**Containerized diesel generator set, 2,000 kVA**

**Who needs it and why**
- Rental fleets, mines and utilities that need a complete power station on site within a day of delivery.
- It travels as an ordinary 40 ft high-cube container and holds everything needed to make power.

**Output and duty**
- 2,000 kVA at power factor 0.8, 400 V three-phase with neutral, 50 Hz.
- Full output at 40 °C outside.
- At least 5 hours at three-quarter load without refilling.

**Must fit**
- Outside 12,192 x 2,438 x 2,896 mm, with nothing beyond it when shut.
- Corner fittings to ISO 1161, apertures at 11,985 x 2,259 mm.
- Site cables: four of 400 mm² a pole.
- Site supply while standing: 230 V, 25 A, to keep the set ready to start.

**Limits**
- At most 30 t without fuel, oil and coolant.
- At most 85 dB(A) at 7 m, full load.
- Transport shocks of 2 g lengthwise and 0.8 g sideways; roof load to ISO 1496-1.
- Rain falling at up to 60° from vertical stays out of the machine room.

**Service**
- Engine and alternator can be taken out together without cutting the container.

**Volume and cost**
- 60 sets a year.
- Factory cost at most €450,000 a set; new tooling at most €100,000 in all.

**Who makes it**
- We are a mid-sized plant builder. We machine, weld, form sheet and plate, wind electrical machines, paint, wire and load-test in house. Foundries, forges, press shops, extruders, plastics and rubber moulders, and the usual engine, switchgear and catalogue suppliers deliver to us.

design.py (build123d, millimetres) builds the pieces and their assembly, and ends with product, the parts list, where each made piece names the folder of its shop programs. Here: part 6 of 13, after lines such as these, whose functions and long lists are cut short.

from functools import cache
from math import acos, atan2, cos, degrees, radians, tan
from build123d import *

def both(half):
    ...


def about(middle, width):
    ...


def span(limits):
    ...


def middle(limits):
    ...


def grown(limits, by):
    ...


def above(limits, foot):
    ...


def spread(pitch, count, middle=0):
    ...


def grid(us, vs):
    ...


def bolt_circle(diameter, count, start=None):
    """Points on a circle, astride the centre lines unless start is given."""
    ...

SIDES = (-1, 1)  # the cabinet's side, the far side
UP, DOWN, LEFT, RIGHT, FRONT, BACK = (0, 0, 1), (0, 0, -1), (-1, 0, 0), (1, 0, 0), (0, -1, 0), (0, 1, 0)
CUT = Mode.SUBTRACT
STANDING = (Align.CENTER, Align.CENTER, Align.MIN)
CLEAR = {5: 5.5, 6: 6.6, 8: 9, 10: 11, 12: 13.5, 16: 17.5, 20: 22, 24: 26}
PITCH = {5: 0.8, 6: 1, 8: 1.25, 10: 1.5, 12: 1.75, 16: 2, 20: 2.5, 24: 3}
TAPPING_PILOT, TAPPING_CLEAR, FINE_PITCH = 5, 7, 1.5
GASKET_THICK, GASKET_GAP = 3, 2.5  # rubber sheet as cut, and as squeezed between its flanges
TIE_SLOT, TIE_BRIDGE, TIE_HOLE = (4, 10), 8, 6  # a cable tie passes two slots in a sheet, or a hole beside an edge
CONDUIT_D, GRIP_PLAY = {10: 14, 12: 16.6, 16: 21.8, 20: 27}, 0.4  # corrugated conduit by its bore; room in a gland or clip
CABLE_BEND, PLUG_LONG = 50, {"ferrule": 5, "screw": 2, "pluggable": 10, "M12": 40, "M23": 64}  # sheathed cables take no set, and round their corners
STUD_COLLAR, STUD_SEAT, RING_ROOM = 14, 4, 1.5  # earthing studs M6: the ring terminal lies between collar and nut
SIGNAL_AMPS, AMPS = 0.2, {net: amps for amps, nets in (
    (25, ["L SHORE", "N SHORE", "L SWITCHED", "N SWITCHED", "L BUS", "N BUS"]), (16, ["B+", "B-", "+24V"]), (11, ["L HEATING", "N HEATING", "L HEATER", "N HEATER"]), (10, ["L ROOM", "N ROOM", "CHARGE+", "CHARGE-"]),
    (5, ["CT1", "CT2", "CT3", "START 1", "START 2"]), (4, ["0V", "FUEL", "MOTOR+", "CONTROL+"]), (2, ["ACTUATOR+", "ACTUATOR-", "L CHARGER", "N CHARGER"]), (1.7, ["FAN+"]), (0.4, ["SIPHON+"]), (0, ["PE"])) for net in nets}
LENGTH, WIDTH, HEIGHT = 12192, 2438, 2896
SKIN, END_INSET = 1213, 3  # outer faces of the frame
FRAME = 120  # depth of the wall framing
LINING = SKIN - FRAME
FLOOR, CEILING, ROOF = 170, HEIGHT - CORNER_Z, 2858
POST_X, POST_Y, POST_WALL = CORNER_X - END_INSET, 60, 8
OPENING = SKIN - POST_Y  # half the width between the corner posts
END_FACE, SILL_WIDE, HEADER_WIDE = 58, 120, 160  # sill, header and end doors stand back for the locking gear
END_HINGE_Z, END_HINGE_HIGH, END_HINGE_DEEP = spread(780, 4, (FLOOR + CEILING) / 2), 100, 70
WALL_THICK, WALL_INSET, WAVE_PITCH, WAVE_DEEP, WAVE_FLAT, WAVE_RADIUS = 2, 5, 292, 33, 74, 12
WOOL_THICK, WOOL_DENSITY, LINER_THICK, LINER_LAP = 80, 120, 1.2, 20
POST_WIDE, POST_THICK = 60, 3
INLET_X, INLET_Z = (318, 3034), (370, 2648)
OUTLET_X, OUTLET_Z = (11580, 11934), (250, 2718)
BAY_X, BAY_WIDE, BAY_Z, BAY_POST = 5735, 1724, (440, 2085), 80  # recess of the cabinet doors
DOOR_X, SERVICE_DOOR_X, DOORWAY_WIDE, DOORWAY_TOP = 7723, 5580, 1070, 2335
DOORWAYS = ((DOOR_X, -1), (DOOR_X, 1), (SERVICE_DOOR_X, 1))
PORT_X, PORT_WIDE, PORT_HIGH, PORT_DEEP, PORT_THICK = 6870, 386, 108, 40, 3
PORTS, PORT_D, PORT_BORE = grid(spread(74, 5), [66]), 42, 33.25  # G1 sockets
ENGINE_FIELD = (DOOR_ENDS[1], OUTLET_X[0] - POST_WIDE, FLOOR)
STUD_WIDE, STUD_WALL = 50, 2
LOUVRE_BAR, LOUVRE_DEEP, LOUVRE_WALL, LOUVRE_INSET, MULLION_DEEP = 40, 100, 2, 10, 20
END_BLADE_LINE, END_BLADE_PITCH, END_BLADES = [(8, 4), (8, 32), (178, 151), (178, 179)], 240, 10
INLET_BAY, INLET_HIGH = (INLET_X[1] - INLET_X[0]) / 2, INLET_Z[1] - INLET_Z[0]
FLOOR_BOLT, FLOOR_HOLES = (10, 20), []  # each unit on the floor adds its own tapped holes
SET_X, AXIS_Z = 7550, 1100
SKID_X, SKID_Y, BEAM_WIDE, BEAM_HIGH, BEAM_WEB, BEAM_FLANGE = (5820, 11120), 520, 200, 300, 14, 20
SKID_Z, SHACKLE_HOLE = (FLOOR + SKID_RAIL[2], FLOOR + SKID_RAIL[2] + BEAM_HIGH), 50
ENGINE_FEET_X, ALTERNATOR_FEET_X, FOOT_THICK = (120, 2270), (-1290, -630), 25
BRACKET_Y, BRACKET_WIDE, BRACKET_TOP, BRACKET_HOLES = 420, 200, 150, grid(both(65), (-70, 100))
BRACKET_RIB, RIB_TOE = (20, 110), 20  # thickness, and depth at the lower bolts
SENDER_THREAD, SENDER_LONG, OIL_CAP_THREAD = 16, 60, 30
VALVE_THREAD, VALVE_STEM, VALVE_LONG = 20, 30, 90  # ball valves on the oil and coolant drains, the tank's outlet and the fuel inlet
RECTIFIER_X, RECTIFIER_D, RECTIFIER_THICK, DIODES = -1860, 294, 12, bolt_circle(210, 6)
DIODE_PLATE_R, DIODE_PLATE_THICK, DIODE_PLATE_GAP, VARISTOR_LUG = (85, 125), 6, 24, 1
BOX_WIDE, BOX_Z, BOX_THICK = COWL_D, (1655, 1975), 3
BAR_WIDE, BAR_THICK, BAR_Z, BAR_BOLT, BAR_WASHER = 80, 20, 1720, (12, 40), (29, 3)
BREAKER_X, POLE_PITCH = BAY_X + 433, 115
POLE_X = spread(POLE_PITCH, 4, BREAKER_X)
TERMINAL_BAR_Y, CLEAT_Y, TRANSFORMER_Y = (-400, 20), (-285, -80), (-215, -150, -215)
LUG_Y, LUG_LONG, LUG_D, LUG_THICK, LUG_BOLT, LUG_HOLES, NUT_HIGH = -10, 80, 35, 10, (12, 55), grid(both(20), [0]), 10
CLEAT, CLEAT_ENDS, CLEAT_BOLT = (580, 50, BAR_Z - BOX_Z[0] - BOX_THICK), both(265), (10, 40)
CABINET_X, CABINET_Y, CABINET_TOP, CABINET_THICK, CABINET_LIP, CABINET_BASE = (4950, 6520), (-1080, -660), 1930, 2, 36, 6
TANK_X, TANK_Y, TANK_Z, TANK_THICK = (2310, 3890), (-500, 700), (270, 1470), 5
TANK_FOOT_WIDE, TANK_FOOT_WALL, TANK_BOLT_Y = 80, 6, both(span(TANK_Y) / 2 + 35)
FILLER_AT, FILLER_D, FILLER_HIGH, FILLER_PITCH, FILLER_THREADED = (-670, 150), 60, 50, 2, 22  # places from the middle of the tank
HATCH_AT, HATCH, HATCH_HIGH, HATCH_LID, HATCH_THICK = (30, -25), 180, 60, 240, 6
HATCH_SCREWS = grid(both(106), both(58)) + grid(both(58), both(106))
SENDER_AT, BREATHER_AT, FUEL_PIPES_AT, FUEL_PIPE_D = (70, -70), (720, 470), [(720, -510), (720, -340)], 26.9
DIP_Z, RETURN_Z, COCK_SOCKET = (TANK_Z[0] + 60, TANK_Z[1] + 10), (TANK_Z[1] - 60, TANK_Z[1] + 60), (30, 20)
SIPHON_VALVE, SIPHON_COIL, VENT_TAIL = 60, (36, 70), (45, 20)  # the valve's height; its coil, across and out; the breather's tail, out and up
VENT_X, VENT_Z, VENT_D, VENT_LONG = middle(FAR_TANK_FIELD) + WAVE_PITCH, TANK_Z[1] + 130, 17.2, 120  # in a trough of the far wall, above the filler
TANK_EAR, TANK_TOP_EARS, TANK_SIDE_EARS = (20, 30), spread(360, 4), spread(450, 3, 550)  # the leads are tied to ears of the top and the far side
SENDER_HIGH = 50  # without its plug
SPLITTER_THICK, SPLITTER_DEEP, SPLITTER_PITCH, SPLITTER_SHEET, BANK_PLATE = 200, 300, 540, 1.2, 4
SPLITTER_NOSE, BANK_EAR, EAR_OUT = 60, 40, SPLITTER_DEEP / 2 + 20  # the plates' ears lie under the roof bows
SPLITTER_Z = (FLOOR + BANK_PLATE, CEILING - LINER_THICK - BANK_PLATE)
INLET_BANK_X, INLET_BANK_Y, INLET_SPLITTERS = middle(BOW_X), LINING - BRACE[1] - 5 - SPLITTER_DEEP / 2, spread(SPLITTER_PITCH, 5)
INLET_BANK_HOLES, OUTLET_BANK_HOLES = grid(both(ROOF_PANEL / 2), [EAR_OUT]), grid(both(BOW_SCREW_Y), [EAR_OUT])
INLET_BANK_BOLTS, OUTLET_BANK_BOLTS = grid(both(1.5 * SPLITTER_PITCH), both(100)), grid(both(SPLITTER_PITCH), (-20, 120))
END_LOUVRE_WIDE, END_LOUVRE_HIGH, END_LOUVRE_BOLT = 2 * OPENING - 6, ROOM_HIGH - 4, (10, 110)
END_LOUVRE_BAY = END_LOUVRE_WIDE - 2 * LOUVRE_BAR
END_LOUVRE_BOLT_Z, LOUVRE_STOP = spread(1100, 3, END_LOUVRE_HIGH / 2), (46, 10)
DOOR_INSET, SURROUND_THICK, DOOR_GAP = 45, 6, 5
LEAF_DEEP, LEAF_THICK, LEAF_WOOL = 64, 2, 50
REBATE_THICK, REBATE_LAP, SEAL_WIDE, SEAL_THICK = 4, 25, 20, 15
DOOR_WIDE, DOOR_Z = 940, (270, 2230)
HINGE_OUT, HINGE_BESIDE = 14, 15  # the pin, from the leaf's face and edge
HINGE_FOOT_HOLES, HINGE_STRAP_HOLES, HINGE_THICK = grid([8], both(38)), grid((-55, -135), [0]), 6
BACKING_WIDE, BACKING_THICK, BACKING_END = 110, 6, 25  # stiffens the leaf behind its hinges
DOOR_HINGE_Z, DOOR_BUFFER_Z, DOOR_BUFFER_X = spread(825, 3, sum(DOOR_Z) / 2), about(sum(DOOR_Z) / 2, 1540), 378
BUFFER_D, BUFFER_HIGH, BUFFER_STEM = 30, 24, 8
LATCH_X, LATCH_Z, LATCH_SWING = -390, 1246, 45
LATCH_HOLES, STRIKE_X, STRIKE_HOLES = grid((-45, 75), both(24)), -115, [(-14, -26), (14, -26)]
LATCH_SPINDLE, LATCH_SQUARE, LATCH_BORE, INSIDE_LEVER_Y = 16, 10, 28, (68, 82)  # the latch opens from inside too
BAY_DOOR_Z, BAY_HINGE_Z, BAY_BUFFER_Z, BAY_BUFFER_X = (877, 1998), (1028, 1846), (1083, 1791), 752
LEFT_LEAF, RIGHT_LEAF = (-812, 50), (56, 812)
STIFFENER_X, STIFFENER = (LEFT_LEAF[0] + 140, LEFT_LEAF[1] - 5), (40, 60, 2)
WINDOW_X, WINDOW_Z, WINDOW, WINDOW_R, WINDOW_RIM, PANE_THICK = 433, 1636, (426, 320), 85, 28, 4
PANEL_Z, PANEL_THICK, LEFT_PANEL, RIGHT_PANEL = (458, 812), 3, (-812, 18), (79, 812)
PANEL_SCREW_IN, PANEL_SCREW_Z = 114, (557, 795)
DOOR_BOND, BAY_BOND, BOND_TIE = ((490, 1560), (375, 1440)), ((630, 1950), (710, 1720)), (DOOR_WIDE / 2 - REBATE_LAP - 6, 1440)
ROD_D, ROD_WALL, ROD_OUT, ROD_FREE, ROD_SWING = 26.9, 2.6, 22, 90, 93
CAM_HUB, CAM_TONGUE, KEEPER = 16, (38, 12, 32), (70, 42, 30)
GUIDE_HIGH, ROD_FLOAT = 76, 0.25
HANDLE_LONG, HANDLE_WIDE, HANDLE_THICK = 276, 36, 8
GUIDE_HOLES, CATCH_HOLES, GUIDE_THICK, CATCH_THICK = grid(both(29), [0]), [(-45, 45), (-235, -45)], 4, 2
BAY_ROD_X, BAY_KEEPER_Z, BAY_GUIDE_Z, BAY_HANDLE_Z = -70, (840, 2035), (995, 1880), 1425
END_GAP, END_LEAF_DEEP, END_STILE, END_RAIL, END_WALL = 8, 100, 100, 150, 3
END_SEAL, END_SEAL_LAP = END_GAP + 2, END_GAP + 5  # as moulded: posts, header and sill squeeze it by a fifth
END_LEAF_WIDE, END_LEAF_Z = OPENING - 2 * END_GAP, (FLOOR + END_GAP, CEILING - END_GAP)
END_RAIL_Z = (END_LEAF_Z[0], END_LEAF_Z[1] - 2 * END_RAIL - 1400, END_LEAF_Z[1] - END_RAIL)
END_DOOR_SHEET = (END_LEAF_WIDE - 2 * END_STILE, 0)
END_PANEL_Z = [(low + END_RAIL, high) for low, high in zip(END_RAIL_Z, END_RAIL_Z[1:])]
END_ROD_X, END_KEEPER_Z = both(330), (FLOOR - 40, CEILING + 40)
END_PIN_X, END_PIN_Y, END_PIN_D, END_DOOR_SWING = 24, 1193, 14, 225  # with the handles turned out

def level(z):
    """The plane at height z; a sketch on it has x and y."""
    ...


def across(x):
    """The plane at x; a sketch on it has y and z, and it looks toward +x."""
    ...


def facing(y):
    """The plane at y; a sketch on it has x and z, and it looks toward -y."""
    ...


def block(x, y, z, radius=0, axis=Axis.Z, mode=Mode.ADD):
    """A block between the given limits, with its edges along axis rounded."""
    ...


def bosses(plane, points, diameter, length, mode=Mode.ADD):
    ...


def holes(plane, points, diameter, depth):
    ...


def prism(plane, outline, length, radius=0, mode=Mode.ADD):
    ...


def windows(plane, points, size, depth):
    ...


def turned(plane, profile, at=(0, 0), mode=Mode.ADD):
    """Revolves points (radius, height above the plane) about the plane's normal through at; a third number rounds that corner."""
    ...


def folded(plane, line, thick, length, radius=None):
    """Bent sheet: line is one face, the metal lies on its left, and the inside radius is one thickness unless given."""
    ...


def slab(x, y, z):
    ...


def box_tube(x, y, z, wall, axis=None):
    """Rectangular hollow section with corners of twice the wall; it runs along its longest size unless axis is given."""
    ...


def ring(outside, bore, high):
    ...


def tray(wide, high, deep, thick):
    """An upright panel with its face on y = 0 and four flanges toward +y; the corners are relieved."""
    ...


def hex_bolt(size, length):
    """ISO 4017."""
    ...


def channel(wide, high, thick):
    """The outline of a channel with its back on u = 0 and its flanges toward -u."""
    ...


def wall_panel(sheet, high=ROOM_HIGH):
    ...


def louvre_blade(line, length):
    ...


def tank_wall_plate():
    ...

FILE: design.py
def make_tank_baffle():
    with BuildPart() as part:
        add(tank_wall_plate())
        holes(across(-TANK_THICK), grid(both(300), spread(span(TANK_Z) / 2, 3, span(TANK_Z) / 2 - TANK_THICK)), 240, 2 * TANK_THICK)
    return part.part


def make_tank_top():
    with BuildPart() as part:
        Box(span(TANK_X), span(TANK_Y), TANK_THICK, align=STANDING)
        block(about(HATCH_AT[0], HATCH - 16), about(HATCH_AT[1], HATCH - 16), (0, TANK_THICK), 8, mode=CUT)
        holes(level(0), [FILLER_AT], FILLER_D - 12, TANK_THICK)
        holes(level(0), FUEL_PIPES_AT, FUEL_PIPE_D + 0.2, TANK_THICK)
        holes(level(0), [BREATHER_AT], SENDER_THREAD, TANK_THICK)
        for y in TANK_TOP_EARS:
            block((span(TANK_X) / 2, span(TANK_X) / 2 + TANK_EAR[0]), about(y, TANK_EAR[1]), (0, TANK_THICK))
        holes(level(0), grid([(span(TANK_X) + TANK_EAR[0]) / 2], TANK_TOP_EARS), TIE_HOLE, TANK_THICK)
    return part.part


def make_tank_foot():
    long, high = span(TANK_BOLT_Y) + 50, TANK_Z[0] - FLOOR
    with BuildPart() as part:
        prism(facing(long / 2), [(x + TANK_FOOT_WIDE / 2, z) for x, z in channel(TANK_FOOT_WIDE, high, TANK_FOOT_WALL)], long)
        holes(level(0), grid([0], TANK_BOLT_Y), CLEAR[FLOOR_BOLT[0]], TANK_FOOT_WALL)
    return part.part


def make_filler_neck():
    """Threaded at the top for its cap."""
    bore, outside = FILLER_D / 2 - 6, FILLER_D / 2
    with BuildPart() as part:
        turned(level(0), [(bore, 0), (outside, 0), (outside, FILLER_HIGH - 1.5), (outside - 1.5, FILLER_HIGH), (bore, FILLER_HIGH)])
    return part.part


def filler_thread():
    return (level(0), [(0, 0)], FILLER_D, -18)


def filler_cap(locks):
    with BuildPart() as part:
        turned(level(0), [(0, -18), (35, -18), (37, -12), (37, 0), (31, 9), (14, 12), (0, 12)])
        holes(*filler_thread())
        if locks:
            bosses(level(12), [(0, 0)], 20, 6)
            bosses(across(-1), [(0, 28)], 26, 2)
    return part.part


def make_fuel_cap():
    return filler_cap(True)


def make_hatch_neck():
    return box_tube(HATCH, HATCH, HATCH_HIGH - HATCH_THICK, TANK_THICK, Axis.Z)


def hatch_plate(thick, hole, opening=0):
    with BuildPart() as part:
        block(both(HATCH_LID / 2), both(HATCH_LID / 2), (0, thick), 6)
        holes(level(0), HATCH_SCREWS, hole, thick)
        if opening:
            block(both(opening / 2), both(opening / 2), (0, thick), 8, mode=CUT)
    return part.part


def make_hatch_flange():
    return hatch_plate(HATCH_THICK, 8, HATCH - 16)


def make_hatch_gasket():
    return hatch_plate(GASKET_THICK, CLEAR[8], HATCH - 16)


def make_hatch_lid():
    with BuildPart() as part:
        add(hatch_plate(TANK_THICK, CLEAR[8]))
        holes(level(0), [SENDER_AT], SENDER_THREAD, TANK_THICK)
    return part.part


def make_level_sender():
    with BuildPart() as part:
        turned(level(0), [(0, -1200), (7, -1200), (7, -12), (8, -12), (8, 0), (13, 0), (13, 14), (7, 16), (7, SENDER_HIGH), (0, SENDER_HIGH)])
    return part.part


def make_dip_pipe():
    return ring(FUEL_PIPE_D, FUEL_PIPE_D - 2 * ROD_WALL, span(DIP_Z))


def make_return_pipe():
    """It ends above the fuel, so that it cannot siphon."""
    return ring(FUEL_PIPE_D, FUEL_PIPE_D - 2 * ROD_WALL, span(RETURN_Z))


def make_cock_socket():
    return ring(COCK_SOCKET[0], VALVE_THREAD, COCK_SOCKET[1])


def make_tank_breather():
    """An elbow whose tail points to +x; a hose leads from it to the vent in the wall."""
    out, up = VENT_TAIL
    with BuildPart() as part:
        prism(level(0), bolt_circle(28, 6), 8)
        turned(level(0), [(0, -12), (SENDER_THREAD / 2, -12), (SENDER_THREAD / 2, 0), (11, 0), (11, up + 12, 3), (0, up + 12)])
        bosses(across(0), [(0, up)], SENDER_THREAD, out)
        holes(level(-12), [(0, 0)], 12, up + 19)
        holes(across(0), [(0, up)], 11, out)
    return part.part


def make_tank_vent():
    """The wall lies on z = 0; the hood opens downward, through a gauze."""
    with BuildPart() as part:
        turned(level(0), [(0, -VENT_LONG), (VENT_D / 2, -VENT_LONG), (VENT_D / 2, 0), (22, 0), (22, 28, 8), (0, 28)])
        holes(level(20), [(0, 0)], 12, -VENT_LONG - 20)
        holes(facing(0), [(0, 12)], 14, 22)
    return part.part


def siphon_valve_thread():
    return level(SIPHON_VALVE), [(0, 0)], VALVE_THREAD, -16


def make_siphon_valve():
    """Shut unless the engine's fuel valve is fed, so that a failed hose cannot siphon the tank. Its coil points to -x."""
    with BuildPart() as part:
        prism(level(0), bolt_circle(36, 6), SIPHON_VALVE)
        bosses(level(0), [(0, 0)], VALVE_THREAD, -12)
        bosses(across(0), [(0, SIPHON_VALVE / 2)], SIPHON_COIL[0] / 2, -SIPHON_COIL[1])
        bosses(across(-SIPHON_COIL[1]), [(0, SIPHON_VALVE / 2)], SIPHON_COIL[0], 45)
        holes(level(-12), [(0, 0)], 14, SIPHON_VALVE)
        holes(*siphon_valve_thread())
    return part.part


def make_drain_socket():
    with BuildPart() as part:
        bosses(across(0), [(0, 0)], 42, -30)
        prism(across(-30), bolt_circle(40, 6), -14)
        holes(across(0), [(0, 0)], 30, -15)
    return part.part


# ---------------------------------------------------------------- Splitters and end louvre


def splitter_shape(inset, mode=Mode.ADD, ease=0):
    block(both(SPLITTER_THICK / 2 - inset), both(SPLITTER_DEEP / 2 - inset), (0, span(SPLITTER_Z)), SPLITTER_NOSE - inset + ease, mode=mode)


def make_splitter_skin():
    """A length of round-cornered duct, of perforated sheet Rv 3-5 to DIN 24041, a third open; it is drawn plain"""
    with BuildPart() as part:
        splitter_shape(0)
        splitter_shape(SPLITTER_SHEET, CUT)
    return part.part


def make_splitter_wool():
    with BuildPart() as part:
        splitter_shape(SPLITTER_SHEET, ease=5)
    return part.part


def bank_plate(long, bolts_at, screws_at):
    """Floor plate and ceiling plate are alike."""
    with BuildPart() as part:
        Box(long, SPLITTER_DEEP + 6, BANK_PLATE, align=STANDING)
        for x, y in screws_at:
            block(about(x, BANK_EAR), (0, y + BANK_EAR / 2), (0, BANK_PLATE), 8)
        holes(level(0), bolts_at, CLEAR[FLOOR_BOLT[0]], BANK_PLATE)
        holes(level(0), screws_at, CLEAR[6], BANK_PLATE)
    return part.part


def make_inlet_bank_plate():
    return bank_plate(len(INLET_SPLITTERS) * SPLITTER_PITCH - 150, INLET_BANK_BOLTS, INLET_BANK_HOLES)


def make_outlet_bank_plate():
    return bank_plate(2 * LINING - 20, OUTLET_BANK_BOLTS, OUTLET_BANK_HOLES)


def make_end_louvre_stile():
    with BuildPart() as part:
        add(box_tube(LOUVRE_BAR, LOUVRE_DEEP, END_LOUVRE_HIGH, POST_THICK))
        holes(facing(LOUVRE_DEEP / 2), grid([0], END_LOUVRE_BOLT_Z), CLEAR[END_LOUVRE_BOLT[0]], LOUVRE_DEEP)
    return part.part


def make_end_louvre_rail():
    return box_tube(END_LOUVRE_BAY, LOUVRE_DEEP, LOUVRE_DEEP, POST_THICK)


def make_end_louvre_blade():
    """It reaches in past the frame, and is notched there for the stops and the jambs."""
    low, high = Vector(0, *END_BLADE_LINE[1]), Vector(0, *END_BLADE_LINE[2])
    notch = Plane(low + (high - low) * (LOUVRE_DEEP - 4 - low.Y) / (high - low).Y, RIGHT, high - low)
    with BuildPart() as part:
        add(louvre_blade(END_BLADE_LINE, END_LOUVRE_BAY))
        with BuildSketch(notch), Locations(grid(both(END_LOUVRE_BAY / 2), [0])):
            Rectangle(44, LOUVRE_DEEP)
        extrude(amount=END_BLADE_PITCH, mode=CUT)
    return part.part


def make_louvre_stop():
    with BuildPart() as part:
        Box(*LOUVRE_STOP, END_LOUVRE_HIGH, align=STANDING)
        holes(facing(LOUVRE_STOP[1] / 2), grid([0], END_LOUVRE_BOLT_Z), END_LOUVRE_BOLT[0], LOUVRE_STOP[1])
    return part.part


def make_louvre_bolt():
    return hex_bolt(*END_LOUVRE_BOLT)


# ---------------------------------------------------------------- Side doors: the leaves' faces lie on y = 0


def placed_holes(points, spots, hand=1):
    """The holes of a fitting that stands at each of the spots; hand = -1 if it is flipped."""
    return [(x + hand * u, z + hand * v) for x, z in spots for u, v in points]


def lowered(points, foot, shift=0):
    return [(x - shift, z - foot) for x, z in points]


def make_door_surround():
    with BuildPart() as part:
        block(both(DOORWAY_WIDE / 2), (0, SURROUND_THICK), (0, DOORWAY_TOP - FLOOR))
        block(both(DOOR_WIDE / 2 + DOOR_GAP), (0, SURROUND_THICK), above(grown(DOOR_Z, DOOR_GAP), FLOOR), 3, Axis.Y, CUT)
        holes(facing(0), lowered(placed_holes(HINGE_FOOT_HOLES, grid([DOOR_WIDE / 2 + HINGE_BESIDE], DOOR_HINGE_Z)), FLOOR), 8, -SURROUND_THICK)
        holes(facing(0), lowered(placed_holes(STRIKE_HOLES, [(LATCH_X + STRIKE_X, LATCH_Z)]), FLOOR), 8, -SURROUND_THICK)
    return part.part


def rebate(wide, z, leaves, leaf_z):
    """The plate behind the leaves that carries their seal."""
    with BuildPart() as part:
        block(both(wide / 2 + LINER_LAP), (0, REBATE_THICK), (0, span(z) + LINER_LAP))
        block(both(leaves / 2 - REBATE_LAP), (0, REBATE_THICK), above(grown(leaf_z, -REBATE_LAP), z[0]), 10, Axis.Y, CUT)
    return part.part


def make_door_rebate():
    """With an ear inside the seal, to which the leaf's earth lead is tied."""
    (x, z), = lowered([BOND_TIE], FLOOR)
    with BuildPart() as part:
        add(rebate(DOORWAY_WIDE, (FLOOR, DOORWAY_TOP), DOOR_WIDE, DOOR_Z))
        block((x - 8, x + 20), (0, REBATE_THICK), about(z, 24), 6, Axis.Y)
        holes(facing(0), [(x, z)], TIE_HOLE, -REBATE_THICK)
    return part.part

def make_bay_rebate():
    """Its head comes down to the cabinet's roof, and shuts the engine room off."""
    return rebate(BAY_WIDE, (PANEL_Z[1], BAY_Z[1]), 2 * RIGHT_LEAF[1], (BAY_DOOR_Z[0], CABINET_TOP + CABINET_THICK + REBATE_LAP))


def frame_seal(wide, high):
    with BuildPart() as part:
        block(both((wide + SEAL_WIDE) / 2), (-SEAL_THICK, 0), grown((0, high), SEAL_WIDE / 2))
        block(both((wide - SEAL_WIDE) / 2), (-SEAL_THICK, 0), grown((0, high), -SEAL_WIDE / 2), mode=CUT)
    return part.part


def make_door_seal():
    return frame_seal(DOOR_WIDE, span(DOOR_Z))


def make_bay_seal():
    return frame_seal(2 * RIGHT_LEAF[1], span(BAY_DOOR_Z))


def make_door_leaf():
    with BuildPart() as part:
        add(tray(DOOR_WIDE, span(DOOR_Z), LEAF_DEEP, LEAF_THICK))
        holes(facing(0), lowered(placed_holes(HINGE_STRAP_HOLES, grid([DOOR_WIDE / 2 + HINGE_BESIDE], DOOR_HINGE_Z)), DOOR_Z[0]), CLEAR[8], -LEAF_THICK)
        holes(facing(0), lowered(placed_holes(LATCH_HOLES, [(LATCH_X, LATCH_Z)]), DOOR_Z[0]), TAPPING_PILOT, -LEAF_THICK)
        holes(facing(0), [(LATCH_X, LATCH_Z - DOOR_Z[0])], LATCH_BORE, -LEAF_THICK)
        holes(facing(0), lowered(grid([DOOR_BUFFER_X], DOOR_BUFFER_Z), DOOR_Z[0]), BUFFER_STEM, -LEAF_THICK)
    return part.part


def make_door_wool():
    """Cut back round the hardware."""
    with BuildPart() as part:
        block(both(DOOR_WIDE / 2 - 2 * LEAF_THICK), (0, LEAF_WOOL), grown((0, span(DOOR_Z)), -2 * LEAF_THICK))
        block((DOOR_WIDE / 2 - 140, DOOR_WIDE / 2 - 20), (0, 12), (0, span(DOOR_Z)), mode=CUT)
        block((-DOOR_WIDE / 2, LATCH_X + 100), (0, 20), about(LATCH_Z - DOOR_Z[0], 80), mode=CUT)
        holes(facing(0), [(LATCH_X, LATCH_Z - DOOR_Z[0])], LATCH_BORE, -LEAF_WOOL)
        holes(facing(0), lowered(DOOR_BOND[1:], DOOR_Z[0]), STUD_COLLAR + 2, -LEAF_WOOL)
    return part.part


def make_door_liner():
    with BuildPart() as part:
        add(slab(DOOR_WIDE - 2 * LEAF_THICK, LINER_THICK, span(DOOR_Z) - 2 * LEAF_THICK))
        holes(facing(LINER_THICK / 2), [(LATCH_X, LATCH_Z - DOOR_Z[0] - LEAF_THICK)], LATCH_BORE, LINER_THICK)
        holes(facing(LINER_THICK / 2), lowered(DOOR_BOND[1:], DOOR_Z[0] + LEAF_THICK), STUD_COLLAR + 2, LINER_THICK)
    return part.part


def hinge_backing(hinges, buffers):
    """The hinges' pins are at x = 0, and z = 0 is midway between them."""
    mid = sum(hinges) / len(hinges)
    with BuildPart() as part:
        block(about(sum(x for x, _ in HINGE_STRAP_HOLES) / 2, BACKING_WIDE), (0, BACKING_THICK), both(hinges[-1] - mid + BACKING_END))
        holes(facing(0), lowered(placed_holes(HINGE_STRAP_HOLES, grid([0], hinges)), mid), 8, -BACKING_THICK)
        holes(facing(0), lowered(buffers, mid), 2 * BUFFER_STEM, -BACKING_THICK)
    return part.part


def make_door_backing():
    return hinge_backing(DOOR_HINGE_Z, grid([DOOR_BUFFER_X - DOOR_WIDE / 2 - HINGE_BESIDE], DOOR_BUFFER_Z))


def make_cabinet_door_backing():
    return hinge_backing(BAY_HINGE_Z, grid([BAY_BUFFER_X - RIGHT_LEAF[1] - HINGE_BESIDE], BAY_BUFFER_Z))


def make_door_stiffener():
    """Across the left cabinet door, behind the handle and its catch."""
    return box_tube(span(STIFFENER_X), *STIFFENER)


def make_hinge_foot():
    with BuildPart() as part:
        block((-4, 24), (-HINGE_THICK, 0), both(48), 5, Axis.Y)
        for z in (-28, 18):
            block((-4, 9), (-HINGE_OUT, 0), (z, z + 10))
            bosses(level(z), [(0, -HINGE_OUT)], 18, 10)
        holes(level(-18), [(0, -HINGE_OUT)], 20, 36)
        bosses(level(-30), [(0, -HINGE_OUT)], 10, 60)
        holes(facing(0), HINGE_FOOT_HOLES, CLEAR[8], HINGE_THICK)
    return part.part


def make_hinge_strap():
    with BuildPart() as part:
        prism(facing(0), [(-20, -26), (-20, 26), (-160, 15), (-160, -15)], HINGE_THICK, 6)
        prism(level(-17.9), [(-42, 0), (-20, 0), (0, 4 - HINGE_OUT), (0, -4 - HINGE_OUT), (-42, -HINGE_THICK)], 35.8)
        bosses(level(-17.9), [(0, -HINGE_OUT)], 18, 35.8)
        holes(level(-18), [(0, -HINGE_OUT)], 10.2, 36)
        holes(facing(0), HINGE_STRAP_HOLES, CLEAR[8], HINGE_THICK)
    return part.part


def make_door_buffer():
    with BuildPart() as part:
        turned(level(0), [(0, BUFFER_HIGH), (BUFFER_D / 2 - 4, BUFFER_HIGH), (BUFFER_D / 2, 0), (BUFFER_STEM / 2, 0), (BUFFER_STEM / 2, -LEAF_THICK),
                          (BUFFER_STEM / 2 + 0.8, -LEAF_THICK), (BUFFER_STEM / 2 - 1, -8), (0, -8)])
    return part.part


def make_latch_body():
    """The lever's spindle is the y axis; the peg stops the lever when it is pressed down."""
    with BuildPart() as part:
        block((-60, 90), (-4, 0), both(34), 12, Axis.Y)
        bosses(facing(0), [(0, 0)], 40, 12)
        bosses(facing(0), [polar(30, -LATCH_SWING - degrees(atan2(18, 24)))], 8, 20)
        holes(facing(0), [(0, 0)], LATCH_SPINDLE + 0.2, 12)
        holes(facing(0), LATCH_HOLES, TAPPING_CLEAR, 4)
    return part.part


def spindle_tap():
    return (facing(INSIDE_LEVER_Y[1] - 0.5), [(0, 0)], 6, 16)


def make_latch_lever():
    shoulder, end = INSIDE_LEVER_Y
    with BuildPart() as part:
        prism(facing(-12.1), [(-132, -14), (70, -14), (192, -7), (192, 7), (70, 14), (-132, 14)], 8, 5)
        turned(facing(0), [(0, -shoulder), (LATCH_SPINDLE / 2, -shoulder), (LATCH_SPINDLE / 2, -4), (12, -4), (12, -0.1), (LATCH_SPINDLE / 2, -0.1), (LATCH_SPINDLE / 2, 12.1),
                           (22, 12.1), (22, 20.1), (18, 20.1), (16, 28), (0, 28)])
        block(both(LATCH_SQUARE / 2), (shoulder, end - 0.5), both(LATCH_SQUARE / 2))
        holes(*spindle_tap())
    return part.part


def make_inside_lever():
    with BuildPart() as part:
        bosses(facing(INSIDE_LEVER_Y[1]), [(0, 0)], 32, span(INSIDE_LEVER_Y))
        folded(level(-10), [(10, INSIDE_LEVER_Y[0] + 3), (40, INSIDE_LEVER_Y[0] + 3), (60, INSIDE_LEVER_Y[1] + 10), (170, INSIDE_LEVER_Y[1] + 10)], 8, 20)
        windows(facing(INSIDE_LEVER_Y[1]), [(0, 0)], (LATCH_SQUARE + 0.1,) * 2, span(INSIDE_LEVER_Y))
        bosses(facing(INSIDE_LEVER_Y[1]), [(0, 0)], 32, -LEAF_THICK)
        holes(facing(INSIDE_LEVER_Y[1]), [(0, 0)], CLEAR[6], -LEAF_THICK)
    return part.part


def make_latch_strike():
    with BuildPart() as part:
        block(both(26), (-HINGE_THICK, 0), (-38, 30), 5, Axis.Y)
        prism(across(-5), [(0, -30), (0, 10), (-11.5, 6), (-11.5, -14), (-20.4, -14), (-20.4, 4), (-25, 14), (-29, 14), (-29, -22)], 10)
        holes(facing(0), STRIKE_HOLES, CLEAR[8], HINGE_THICK)
    return part.part


def bay_leaf(limits, hand):
    """hand = 1 if the hinges are on the right."""
    foot, shift = BAY_DOOR_Z[0], middle(limits)
    with BuildPart() as part:
        add(tray(span(limits), span(BAY_DOOR_Z), LEAF_DEEP, LEAF_THICK))
        holes(facing(0), lowered(placed_holes(HINGE_STRAP_HOLES, grid([hand * (RIGHT_LEAF[1] + HINGE_BESIDE)], BAY_HINGE_Z), hand), foot, shift), CLEAR[8], -LEAF_THICK)
        holes(facing(0), lowered(grid([hand * BAY_BUFFER_X], BAY_BUFFER_Z), foot, shift), BUFFER_STEM, -LEAF_THICK)
    return part.part


def make_left_cabinet_door():
    gear = placed_holes(GUIDE_HOLES, grid([BAY_ROD_X], BAY_GUIDE_Z)) + placed_holes(CATCH_HOLES, [(BAY_ROD_X, BAY_HANDLE_Z)])
    with BuildPart() as part:
        add(bay_leaf(LEFT_LEAF, -1))
        holes(facing(0), lowered(gear, BAY_DOOR_Z[0], middle(LEFT_LEAF)), TAPPING_PILOT, -LEAF_THICK)
    return part.part


def window(inset, y, mode=Mode.ADD, at=(0, 0)):
    """The window's outline, inset from the outside of its rubber."""
    block(about(at[0], WINDOW[0] - 2 * inset), y, about(at[1], WINDOW[1] - 2 * inset), WINDOW_R - inset, Axis.Y, mode)


def make_right_cabinet_door():
    with BuildPart() as part:
        add(bay_leaf(RIGHT_LEAF, 1))
        window(10, (0, LEAF_THICK), CUT, (WINDOW_X - middle(RIGHT_LEAF), WINDOW_Z - BAY_DOOR_Z[0]))
    return part.part


def make_meeting_strip():
    """On the right door; the left door shuts over it"""
    with BuildPart() as part:
        folded(level(0), [(-30, 0), (0, 0), (0, -30)], LEAF_THICK, span(BAY_DOOR_Z) - 2 * REBATE_LAP - 10)
    return part.part


def make_window_rubber():
    with BuildPart() as part:
        window(0, (-6, 0))
        window(10, (0, LEAF_THICK))
        window(0, (LEAF_THICK, LEAF_THICK + 6))
        window(WINDOW_RIM, both(10), CUT)
        window(WINDOW_RIM - 9, about(LEAF_THICK / 2, PANE_THICK), CUT)
    return part.part


def make_window_pane():
    with BuildPart() as part:
        window(WINDOW_RIM - 9, about(LEAF_THICK / 2, PANE_THICK))
    return part.part


def panel_screws(limits):
    return grid(grown(limits, -PANEL_SCREW_IN), PANEL_SCREW_Z)


def make_bay_surround():
    with BuildPart() as part:
        block(both(BAY_WIDE / 2), (0, SURROUND_THICK), (0, span(BAY_Z)))
        block(both(RIGHT_LEAF[1] + DOOR_GAP), (0, SURROUND_THICK), above(grown(BAY_DOOR_Z, DOOR_GAP), BAY_Z[0]), 3, Axis.Y, CUT)
        for hand, limits in zip(SIDES, (LEFT_PANEL, RIGHT_PANEL)):
            (x0, x1), (ear0, ear1) = grown(limits, -15), grown(limits, -PANEL_SCREW_IN - 20)
            low, ear, high = PANEL_Z[0] + 15, PANEL_SCREW_Z[0] + 20, PANEL_SCREW_Z[1] - 20
            outline = [(ear0, low), (ear1, low), (ear1, ear), (x1, ear), (x1, high), (x0, high), (x0, ear), (ear0, ear)]
            prism(facing(0), lowered(outline, BAY_Z[0]), -SURROUND_THICK, 10, CUT)
            holes(facing(0), lowered(panel_screws(limits), BAY_Z[0]), 8, -SURROUND_THICK)
            holes(facing(0), lowered(placed_holes(HINGE_FOOT_HOLES, grid([hand * (RIGHT_LEAF[1] + HINGE_BESIDE)], BAY_HINGE_Z), hand), BAY_Z[0]), 8, -SURROUND_THICK)
    return part.part


def cable_panel(limits):
    with BuildPart() as part:
        block(both(span(limits) / 2), (-PANEL_THICK, 0), (0, span(PANEL_Z)), 4, Axis.Y)
        holes(facing(0), lowered(panel_screws(limits), PANEL_Z[0], middle(limits)), CLEAR[8], PANEL_THICK)
    return part.part


def make_left_cable_panel():
    return cable_panel(LEFT_PANEL)


def make_right_cable_panel():
    return cable_panel(RIGHT_PANEL)


def make_panel_screw():
    with BuildPart() as part:
        turned(level(0), [(0, -14), (4, -14), (4, 0), (15, 0), (15, 9), (12, 12), (0, 12)])
    return part.part


# ---------------------------------------------------------------- Locking gear: the rod is the z axis, the door's face lies at y = ROD_OUT


def locking_rod(keepers):
    return ring(ROD_D, ROD_D - 2 * ROD_WALL, span(keepers) - CAM_TONGUE[2] - 2 * CAM_HUB)


def make_cabinet_rod():
    return locking_rod(BAY_KEEPER_Z)


def make_end_door_rod():
    return locking_rod(END_KEEPER_Z)


def rod_cam(to_guide):
    """The tongue's tapered tips draw the door onto its seal. The socket for the rod ends at the next guide, and is its thrust collar."""
    long, thick, high = CAM_TONGUE
    half = [(long / 4, -thick / 2), (long / 2, -1.5), (long / 2, 1.5), (long / 4, thick / 2)]
    with BuildPart() as part:
        prism(level(0), half + [(-x, -y) for x, y in half], high / 2)
        mirror(about=Plane.XY)
        bosses(level(high / 2), [(0, 0)], long - 4, to_guide - (GUIDE_HIGH + high) / 2 - ROD_FLOAT)
        holes(level(high / 2 + CAM_HUB), [(0, 0)], ROD_D, to_guide)
    return part.part


def make_rod_cam():
    return rod_cam(BAY_GUIDE_Z[0] - BAY_KEEPER_Z[0])


def make_end_door_cam():
    return rod_cam(END_RAIL_Z[0] + END_RAIL / 2 - END_KEEPER_Z[0])


def make_cam_keeper():
    """The tongue enters by the mouth, and can turn while the door still stands off on its seal; it levers the door in against the lip."""
    half, reach, stand_off = CAM_TONGUE[1] / 2 + 1, CAM_TONGUE[0] / 2 + 1, 5
    with BuildPart() as part:
        prism(level(-KEEPER[2] / 2), [(-KEEPER[0] / 2, ROD_OUT), (-26, ROD_OUT - KEEPER[1] - 4), (26, ROD_OUT - KEEPER[1] - 4), (KEEPER[0] / 2, ROD_OUT)], KEEPER[2])
        with BuildSketch(level(-KEEPER[2] / 2)):
            with Locations((0, -stand_off / 2)):
                SlotCenterToCenter(stand_off, 2 * reach, rotation=90)
            with Locations((half + reach, -half - reach), (-half - reach, half + reach)):
                Rectangle(2 * reach, 2 * reach, mode=CUT)
            Polygon((-half - 4, 0), (-half - 8, -30), (half + 8, -30), (half + 2, 0), align=None)
        extrude(amount=KEEPER[2], mode=CUT)
    return part.part


def make_rod_guide():
    with BuildPart() as part:
        block(both(38), (ROD_OUT - GUIDE_THICK, ROD_OUT), both(GUIDE_HIGH / 2), 6, Axis.Y)
        block(both(18), (0, ROD_OUT), both(GUIDE_HIGH / 2))
        Cylinder(18, GUIDE_HIGH)
        Cylinder(ROD_D / 2 + 0.15, GUIDE_HIGH, mode=CUT)
        holes(facing(ROD_OUT), GUIDE_HOLES, TAPPING_CLEAR, GUIDE_THICK)
    return part.part


def make_rod_handle():
    with BuildPart() as part:
        block((-HANDLE_LONG, 0), both(HANDLE_THICK / 2), both(HANDLE_WIDE / 2), 12, Axis.Y)
        Cylinder(18.5, 50)
        Cylinder(ROD_D / 2, 50, mode=CUT)
    return part.part


def make_handle_catch():
    """The handle lies between its jaws, which take a padlock."""
    with BuildPart() as part:
        block((-255, -25), (ROD_OUT - CATCH_THICK, ROD_OUT), both(62), 16, Axis.Y)
        block((-165, -115), (-20, ROD_OUT), both(HANDLE_WIDE / 2 + 5))
        block((-165, -115), (-20, HANDLE_THICK / 2), both(HANDLE_WIDE / 2 + 0.5), mode=CUT)
        holes(level(-30), [(-140, -11)], 9, 60)
        holes(facing(ROD_OUT), CATCH_HOLES, TAPPING_CLEAR, CATCH_THICK)
    return part.part


# ---------------------------------------------------------------- End doors


def make_end_door_stile():
    return box_tube(END_STILE, END_LEAF_DEEP, span(END_LEAF_Z), END_WALL)


def end_door_rail(points):
    with BuildPart() as part:
        add(box_tube(END_LEAF_WIDE - 2 * END_STILE, END_LEAF_DEEP, END_RAIL, END_WALL))
        for hand, x in zip(SIDES, END_ROD_X):
            holes(facing(-END_LEAF_DEEP / 2), placed_holes(points, [(x, END_RAIL / 2)], hand), 6, -END_WALL)
    return part.part


def make_end_door_rail():
    return end_door_rail(GUIDE_HOLES)


def make_end_door_middle_rail():
    return end_door_rail(CATCH_HOLES)


def make_end_door_panel():
    return wall_panel(END_DOOR_SHEET, span(END_PANEL_Z[0]))


def make_upper_end_door_panel():
    """The end doors are shut and lined, so that all air comes in through the splitters."""
    return wall_panel(END_DOOR_SHEET, span(END_PANEL_Z[1]))


def end_door_wool(z):
    with BuildPart() as part:
        block(both(END_DOOR_SHEET[0] / 2), (LOUVRE_INSET + WAVE_DEEP + WALL_THICK, END_LEAF_DEEP), z)
    return part.part


def make_end_door_wool():
    return end_door_wool(END_PANEL_Z[0])


def make_upper_end_door_wool():
    return end_door_wool(END_PANEL_Z[1])


def make_end_door_liner():
    with BuildPart() as part:
        block(both(END_DOOR_SHEET[0] / 2 + LINER_LAP), (0, LINER_THICK), grown(END_LEAF_Z, LINER_LAP - END_RAIL))
    return part.part


def make_end_door_seal():
    with BuildPart() as part:
        block((-END_LEAF_WIDE / 2 - END_SEAL, END_LEAF_WIDE / 2 + END_SEAL_LAP), (0, SEAL_WIDE), grown((0, span(END_LEAF_Z)), END_SEAL))
        block(both(END_LEAF_WIDE / 2), (0, SEAL_WIDE), (0, span(END_LEAF_Z)), mode=CUT)
    return part.part


def make_end_hinge_lug():
    """Fills its notch in the post. The pin is the z axis, and the leaf lies toward -x."""
    back = END_HINGE_DEEP - END_PIN_X
    with BuildPart() as part:
        block((OPENING - END_PIN_Y, SKIN - END_PIN_Y), (END_INSET - END_PIN_X, back), both(END_HINGE_HIGH / 2))
        block(both(POST_Y), (-POST_Y, back - 8), both(36), mode=CUT)
        Cylinder(END_PIN_D / 2, END_HINGE_HIGH)
    return part.part


def make_end_hinge_blade():
    face = END_FACE - END_PIN_X
    with BuildPart() as part:
        prism(level(-35.9), [(-140, face), (-140, face - 10), (-10, face - 10), (-10, 0), (10, 0), (10, face)], 71.8)
        Cylinder(17, 71.8)
        Cylinder(END_PIN_D / 2 + 0.1, 72, mode=CUT)
    return part.part


# ---------------------------------------------------------------- Places

FLIPPED = Rot(0, 180, 0)  # door hardware of the other hand
TURNED = Rot(0, 0, 180)


def wall(x, side=-1):
    """A place on a side wall as seen from outside: x to the right, y inward from the skin, z from the ground."""
    return Pos(x, side * SKIN, 0) * Rot(0, 0, 90 + 90 * side)


def heads(plane, points, way=1):
    """Places of fasteners whose heads bear on the plane, on the side that it looks to, or with way = -1 on the other."""
    return [plane.location * Pos(u, v) * Rot(90 - 90 * way, 0, 0) for u, v in points]


def each(places, *inner):
    """The inner places, repeated at each of the outer ones."""
    return [place * spot for place in places for spot in inner]


# ---------------------------------------------------------------- Parts list

PLACED = {}  # piece: {copy: (shape, low corner, high corner)}
SETS = {}  # subassembly: its copies


def copies(make, places, into=None):
    """Copies of a piece at the places. into names the subassembly that they belong to, or several that share them evenly in turn."""
    piece, shape = make.__name__[5:].replace("_", " ").capitalize(), make()
    placed, box = PLACED.setdefault(piece, {}), shape.bounding_box()
    sets = [into] if isinstance(into, str) else into
    for k, place in enumerate(places):
        corners = [(place * Pos(x, y, z)).position for x in (box.min.X, box.max.X) for y in (box.min.Y, box.max.Y) for z in (box.min.Z, box.max.Z)]
        name = f"{piece}-{len(placed) + 1}"
        placed[name] = (place * shape, [min(v) for v in zip(*corners)], [max(v) for v in zip(*corners)])
        if sets:
            SETS.setdefault(sets[k * len(sets) // len(places)], []).append(name)
        yield placed[name][0]


def every(*names):
    """The copies that the names stand for: "Pin-2" is one, "Pin" all of a piece, "Pin/door" those in a subassembly."""
    found = []
    for name in names:
        piece, _, within = name.partition("/")
        found += [copy for copy in PLACED[piece] if not within or copy in SETS[within]] if piece in PLACED else [name]
    return found


def entry(copy):
    return PLACED[copy.rpartition("-")[0]][copy]


def touch(first, second, gap=0.3):
    (a, a_low, a_high), (b, b_low, b_high) = entry(first), entry(second)
    return all(a_low[k] - gap < b_high[k] and b_low[k] - gap < a_high[k] for k in range(3)) and a.distance_to(b) < gap


def join(how, name, *others, gap=0.3):
    """Joins each copy of name to the copies of the others that it touches."""
    pairs = {tuple(sorted((a, b))): [a, b, how] for a in every(name) for b in every(*others) if a != b and touch(a, b, gap)}
    return list(pairs.values())


def weld(name, *others, gap=0.3):
    return join("weld", name, *others, gap=gap)


def put(way, travel, *names, own=False, **words):
    """Steps that bring the copies in from way, which with own lies in each copy's own axes. Copies that stand apart share a step."""
    steps = []
    for name in names:
        first = len(steps)
        for copy in every(name):
            turn = Location((0, 0, 0), entry(copy)[0].location.orientation) if own else Location()
            source = [round(v, 5) + 0 for v in (turn * Pos(way)).position]
            step = next((s for s in steps[first:] if s["from"] == source and not any(touch(copy, other) for other in s["put"])), None)
            if step:
                step["put"].append(copy)
            else:
                steps.append({"put": [copy], "from": source, "travel": travel, **words})
    return steps


def put_along(path, *names):
    """One step a copy, along straight moves that are given from its place outward."""
    return [{"put": [copy], "path": [list(move) for move in path]} for copy in every(*names)]


def screw_in(travel, *names):
    return put(UP, travel, *names, own=True)


def in_place(how, *names):
    return [{"put": [copy], "in_place": how} for copy in every(*names)]


def together(way, travel, *names):
    """One step for the parts of a bought unit."""
    return [{"put": every(*names), "from": list(way), "travel": travel}]


def group(name, steps, way, travel=None):
    """Builds a subassembly aside and brings it in; without travel, way is a path."""
    return [{"group": name, "steps": steps}, {"put": ["@" + name], **({"from": list(way), "travel": travel} if travel else {"path": [list(move) for move in way]})}]


def made(material, finish, *names, **words):
    return {name: {"folder": name.lower().replace(" ", "_"), "material": material, "finish": finish, **words} for name in names}


def bought(name, what, material, finish, grams, **words):
    return {name: {"bought": what, "material": material, "finish": finish, "grams": grams, **words}}


def bolts(sizes):
    return {name: {"bought": "ISO4017 M%dx%d" % size, "finish": "zinc steel"} for name, size in sizes.items()}


def wool(*names):
    return {name: bought(name, f"rock wool slab {WOOL_DENSITY} kg/m3, cut as {name.lower()}", "ceramic fibre board", "#b9a565 felt",
                         round(entry(name + "-1")[0].volume * WOOL_DENSITY / 1e6))[name] for name in names}


def tapped(plane, points, size, depth, pitch=None):
    """The list of threads for holes(plane, points, size, depth)."""
    return [{"male": False, "d": size, "pitch": pitch or PITCH[size], "from": list(plane.from_local_coords((u, v, 0))),
             "to": list(plane.from_local_coords((u, v, depth)))} for u, v in points]


def stud(size, length, pitch=None):
    """The thread of a part that screws in along its own -z."""
    return [{"male": True, "d": size, "pitch": pitch or PITCH[size], "from": [0, 0, 0], "to": [0, 0, -length]}]


def cable(diameter, finish, *points, on="frame", bend=3):
    """A cable or hose along straight runs through the points; its corners have a radius of bend diameters where there is room."""
    points = [Vector(point) for point in points]
    runs, through = [b - a for a, b in zip(points, points[1:])], []
    needs = [0] + [bend * diameter * tan(radians(max(a.get_angle(b), 20)) / 2) for a, b in zip(runs, runs[1:])] + [0]
    room = [1] + [0.96 * run.length / max(first + second, 1) for run, first, second in zip(runs, needs, needs[1:])] + [1]
    tangents = [need * min(1, before, after) for need, before, after in zip(needs, room, room[1:])]
    for k, run in enumerate(runs):
        way = run.normalized()
        through += [[on, [round(v, 1) for v in point], [round(v, 4) + 0 for v in way]] for point in (points[k] + way * tangents[k], points[k + 1] - way * tangents[k + 1])]
    return [{"d": diameter, "finish": finish, "through": through}]


HARNESSES, PINS = [], {}  # PINS, by end: the pin that carries each net
CORE_COLOURS = ("brown", "blue", "black", "grey", "white", "red", "violet", "orange")
NET_COLOURS = {"PE": "green-yellow", "L": "brown", "L1": "brown", "L2": "black", "L3": "grey", "N": "blue", "0V": "black"}


def listed(value):
    """Points and ways as plain lists."""
    if isinstance(value, dict):
        return {key: listed(item) for key, item in value.items()}
    return [round(v, 3) + 0 for v in value] if isinstance(value, (Vector, tuple)) else value


def harness(name, after):
    """Begins a harness that is laid after the last of these copies; the ends, holds, runs and wires that follow belong to it."""
    HARNESSES.append({"name": name, "after": every(after)[-1], "ends": {}, "holds": {}, "runs": [], "wires": [], "cables": []})


def terminate(name, on, by, point, out, nets, marks=None, spots=None, **words):
    """An end whose pins carry the nets in turn; marks are their own numbers, and spots their places from the point."""
    marks = [str(mark) for mark in marks or range(1, len(nets) + 1)]
    PINS[name] = {net: mark for net, mark in zip(nets, marks) if net}
    if spots:
        words["pins"] = {mark: Vector(point) + spot for mark, spot in zip(marks, spots)}
    HARNESSES[-1]["ends"][name] = listed({"on": on, "by": by, "at": point, "out": out, **words})
    return name


def hold(point, along, **words):
    """A tie, a clip or gland, or without words a loose breakout."""
    holds = HARNESSES[-1]["holds"]
    name = f"{'tie' if 'tie' in words else 'grip' if words else 'breakout'} {len(holds) + 1}"
    holds[name] = listed({**words, "at": point, "along": along})
    return name


def ties(on, points, off, bundle, along):
    """Ties at points of a face that looks along off, round a bundle so thick."""
    return [hold(Vector(point) + Vector(off) * (bundle + GRIP_PLAY) / 2, along, tie=on) for point in points]


def fitted_later(step):
    """The ends and holds so far are plugged and closed only after this copy is in."""
    for node in (HARNESSES[-1]["ends"] | HARNESSES[-1]["holds"]).values():
        node["after"] = step


def cut_length(via):
    """Of a cable that rounds the corners of this stretch, from behind its plugs."""
    nodes = HARNESSES[-1]["ends"] | HARNESSES[-1]["holds"]
    points = [Vector(nodes[item]["at"] if isinstance(item, str) else item) for item in via]
    legs = [b - a for a, b in zip(points, points[1:])]
    turns = [radians(a.get_angle(b)) for a, b in zip(legs, legs[1:])]
    plugs = [PLUG_LONG.get(nodes[name].get("by", "tie").split()[0], 0) for name in (via[0], via[-1])]
    return round(sum(leg.length for leg in legs) - sum(CABLE_BEND * (2 * tan(turn / 2) - turn) for turn in turns) - sum(plugs))


def lay(*way, duct=None, springy=False, **words):
    """Runs by ends, holds and points in turn. A stretch hangs free if it begins with its length or its cable is springy; else it is dressed along its points."""
    nodes = [k for k, item in enumerate(way) if isinstance(item, str)]
    for first, last in zip(nodes, nodes[1:]):
        run = {"via": [listed(item) for item in way[first:last + 1]], **words}
        if not isinstance(run["via"][1], int):
            run["via"].insert(1, cut_length(run["via"]) if springy else 0)
            run |= {} if springy else {"in": duct} if duct else {"dressed": True}
        HARNESSES[-1]["runs"].append(run)


def shared_nets(first, second):
    return [net for net in PINS[first] if net in PINS[second]]


def wires(size, *ends, only=None, amps=None):
    """Single wires from each end to the next, for the nets that both carry."""
    for first, second in zip(ends, ends[1:]):
        for net in only or shared_nets(first, second):
            colour = NET_COLOURS.get(net.split()[0], "red" if "+" in net else "black" if "-" in net else "white")
            HARNESSES[-1]["wires"].append([net, *[f"{end}.{PINS[end][net]}" for end in (first, second)], f"{size} {colour}", amps or AMPS.get(net, SIGNAL_AMPS)])


def multicore(kind, first, second, only=None):
    """A cable with one core for each net that both ends carry."""
    cores = [[net, PINS[first][net], PINS[second][net], NET_COLOURS[net] if net == "PE" else colour, AMPS.get(net, SIGNAL_AMPS)] for net, colour in zip(only or shared_nets(first, second), CORE_COLOURS)]
    HARNESSES[-1]["cables"].append({"kind": kind + " cable", "from": first, "to": second, "cores": cores})


def direction(place, way):
    return [round(v, 6) + 0 for v in (place * Pos(way)).position - place.position]


def stop(joint, angle, copy, piece):
    """At that angle the copy meets the nearest copy of the piece."""
    place = entry(copy)[0].position
    return {"joint": joint, "at": angle, "between": [copy, min(every(piece), key=lambda other: (entry(other)[0].position - place).length)]}


def hinge(name, on, place, axis, end=None, **words):
    """A hinge at the place, about one of its own axes, that moves the body of the same name."""
    return {"name": name, "type": "hinge", "on": on, "moves": name, "at": [round(v, 3) for v in place.position],
            "axis": direction(place, axis), **({"range": [0, end]} if end else {}), **words}


# ---------------------------------------------------------------- Where the units stand


def in_wall(x, z, *sides):
    """Places of framing that fills the wall's depth."""
    return [wall(x, side) * Pos(0, FRAME / 2, z) for side in sides]


def in_field(field, depth, *sides):
    return [wall(middle(field), side) * Pos(0, depth, field[2]) for side in sides]


def outer_sheets(field, sheet, *sides):
    """Places of the sheets at both ends of a field; the right one is upside down."""
    x = (span(field) - sheet[0]) / 2
    return each(in_field(field, WALL_INSET, *sides), Pos(-x, 0, 0), Pos(x, 0, CEILING - field[2]) * FLIPPED)


ENDS = [Pos(0, 0, 0), Pos(LENGTH, 0, 0) * TURNED]

AT_DOORWAYS = [wall(x, side) for x, side in DOORWAYS]
AT_INLETS = [wall(middle(INLET_X), side) * Pos(0, LOUVRE_INSET, INLET_Z[0]) for side in SIDES]
AT_INLET_BAYS = each(AT_INLETS, *[Pos(x, 0, 0) for x in both(INLET_BAY / 2)])
AT_OUTLETS = [wall(middle(OUTLET_X), side) for side in SIDES]
AT_PORTS = each([wall(PORT_X) * Pos(0, 0, FLOOR)], *heads(facing(PORT_DEEP - 15), PORTS, -1))
ENGINE_HALVES = [Pos(x, 0, 0) for x in both((span(ENGINE_FIELD) + STUD_WIDE) / 4)]
WOOL_INSET = FRAME - WOOL_THICK
INLETS = ["near inlet louvre", "far inlet louvre"]


AT_SET = Pos(SET_X, 0, AXIS_Z)
AT_MOUNTS = [Pos(SET_X + x, y, SKID_Z[1]) for x, y in grid(ENGINE_FEET_X + ALTERNATOR_FEET_X, both(SKID_Y))]
AT_BRACKETS = [AT_SET * Pos(x, 0, 0) * turn * Pos(0, -BRACKET_Y, 0) for x in ENGINE_FEET_X for turn in (Location(), TURNED)]
AT_BRACKET_RIBS = [Pos(-(BRACKET_WIDE + BRACKET_RIB[0]) / 2, 0, 0) * place * Pos(0, FOOT_THICK, 0) for place in AT_BRACKETS[:2]] + AT_BRACKETS[2:]


def on_set(*places):
    return each([AT_SET], *places)


def along_set(*xs):
    return on_set(*[Pos(x, 0, 0) for x in xs])


AT_SCREENS = on_set(Rot(90, 0, 0), Rot(-90, 0, 0))
AT_DIODE_PLATES = each(along_set(RECTIFIER_X - DIODE_PLATE_THICK), Location(), Rot(180, 0, 0))
AT_BOX_CLEATS = [Pos(BREAKER_X, y, BOX_Z[0] + BOX_THICK) for y in CLEAT_Y]
AT_LUGS = [Pos(x, LUG_Y, BAR_Z + BAR_THICK / 2) * turn * Pos(0, 0, BAR_THICK / 2) for x in POLE_X for turn in (Location(), FLIPPED)]
PHASES = ["L1", "L2", "L3", "N"]
CLEAT_TOP_BOLTS = heads(level(CLEAT[2] + BAR_THICK), grid(spread(POLE_PITCH, 4), [0]))
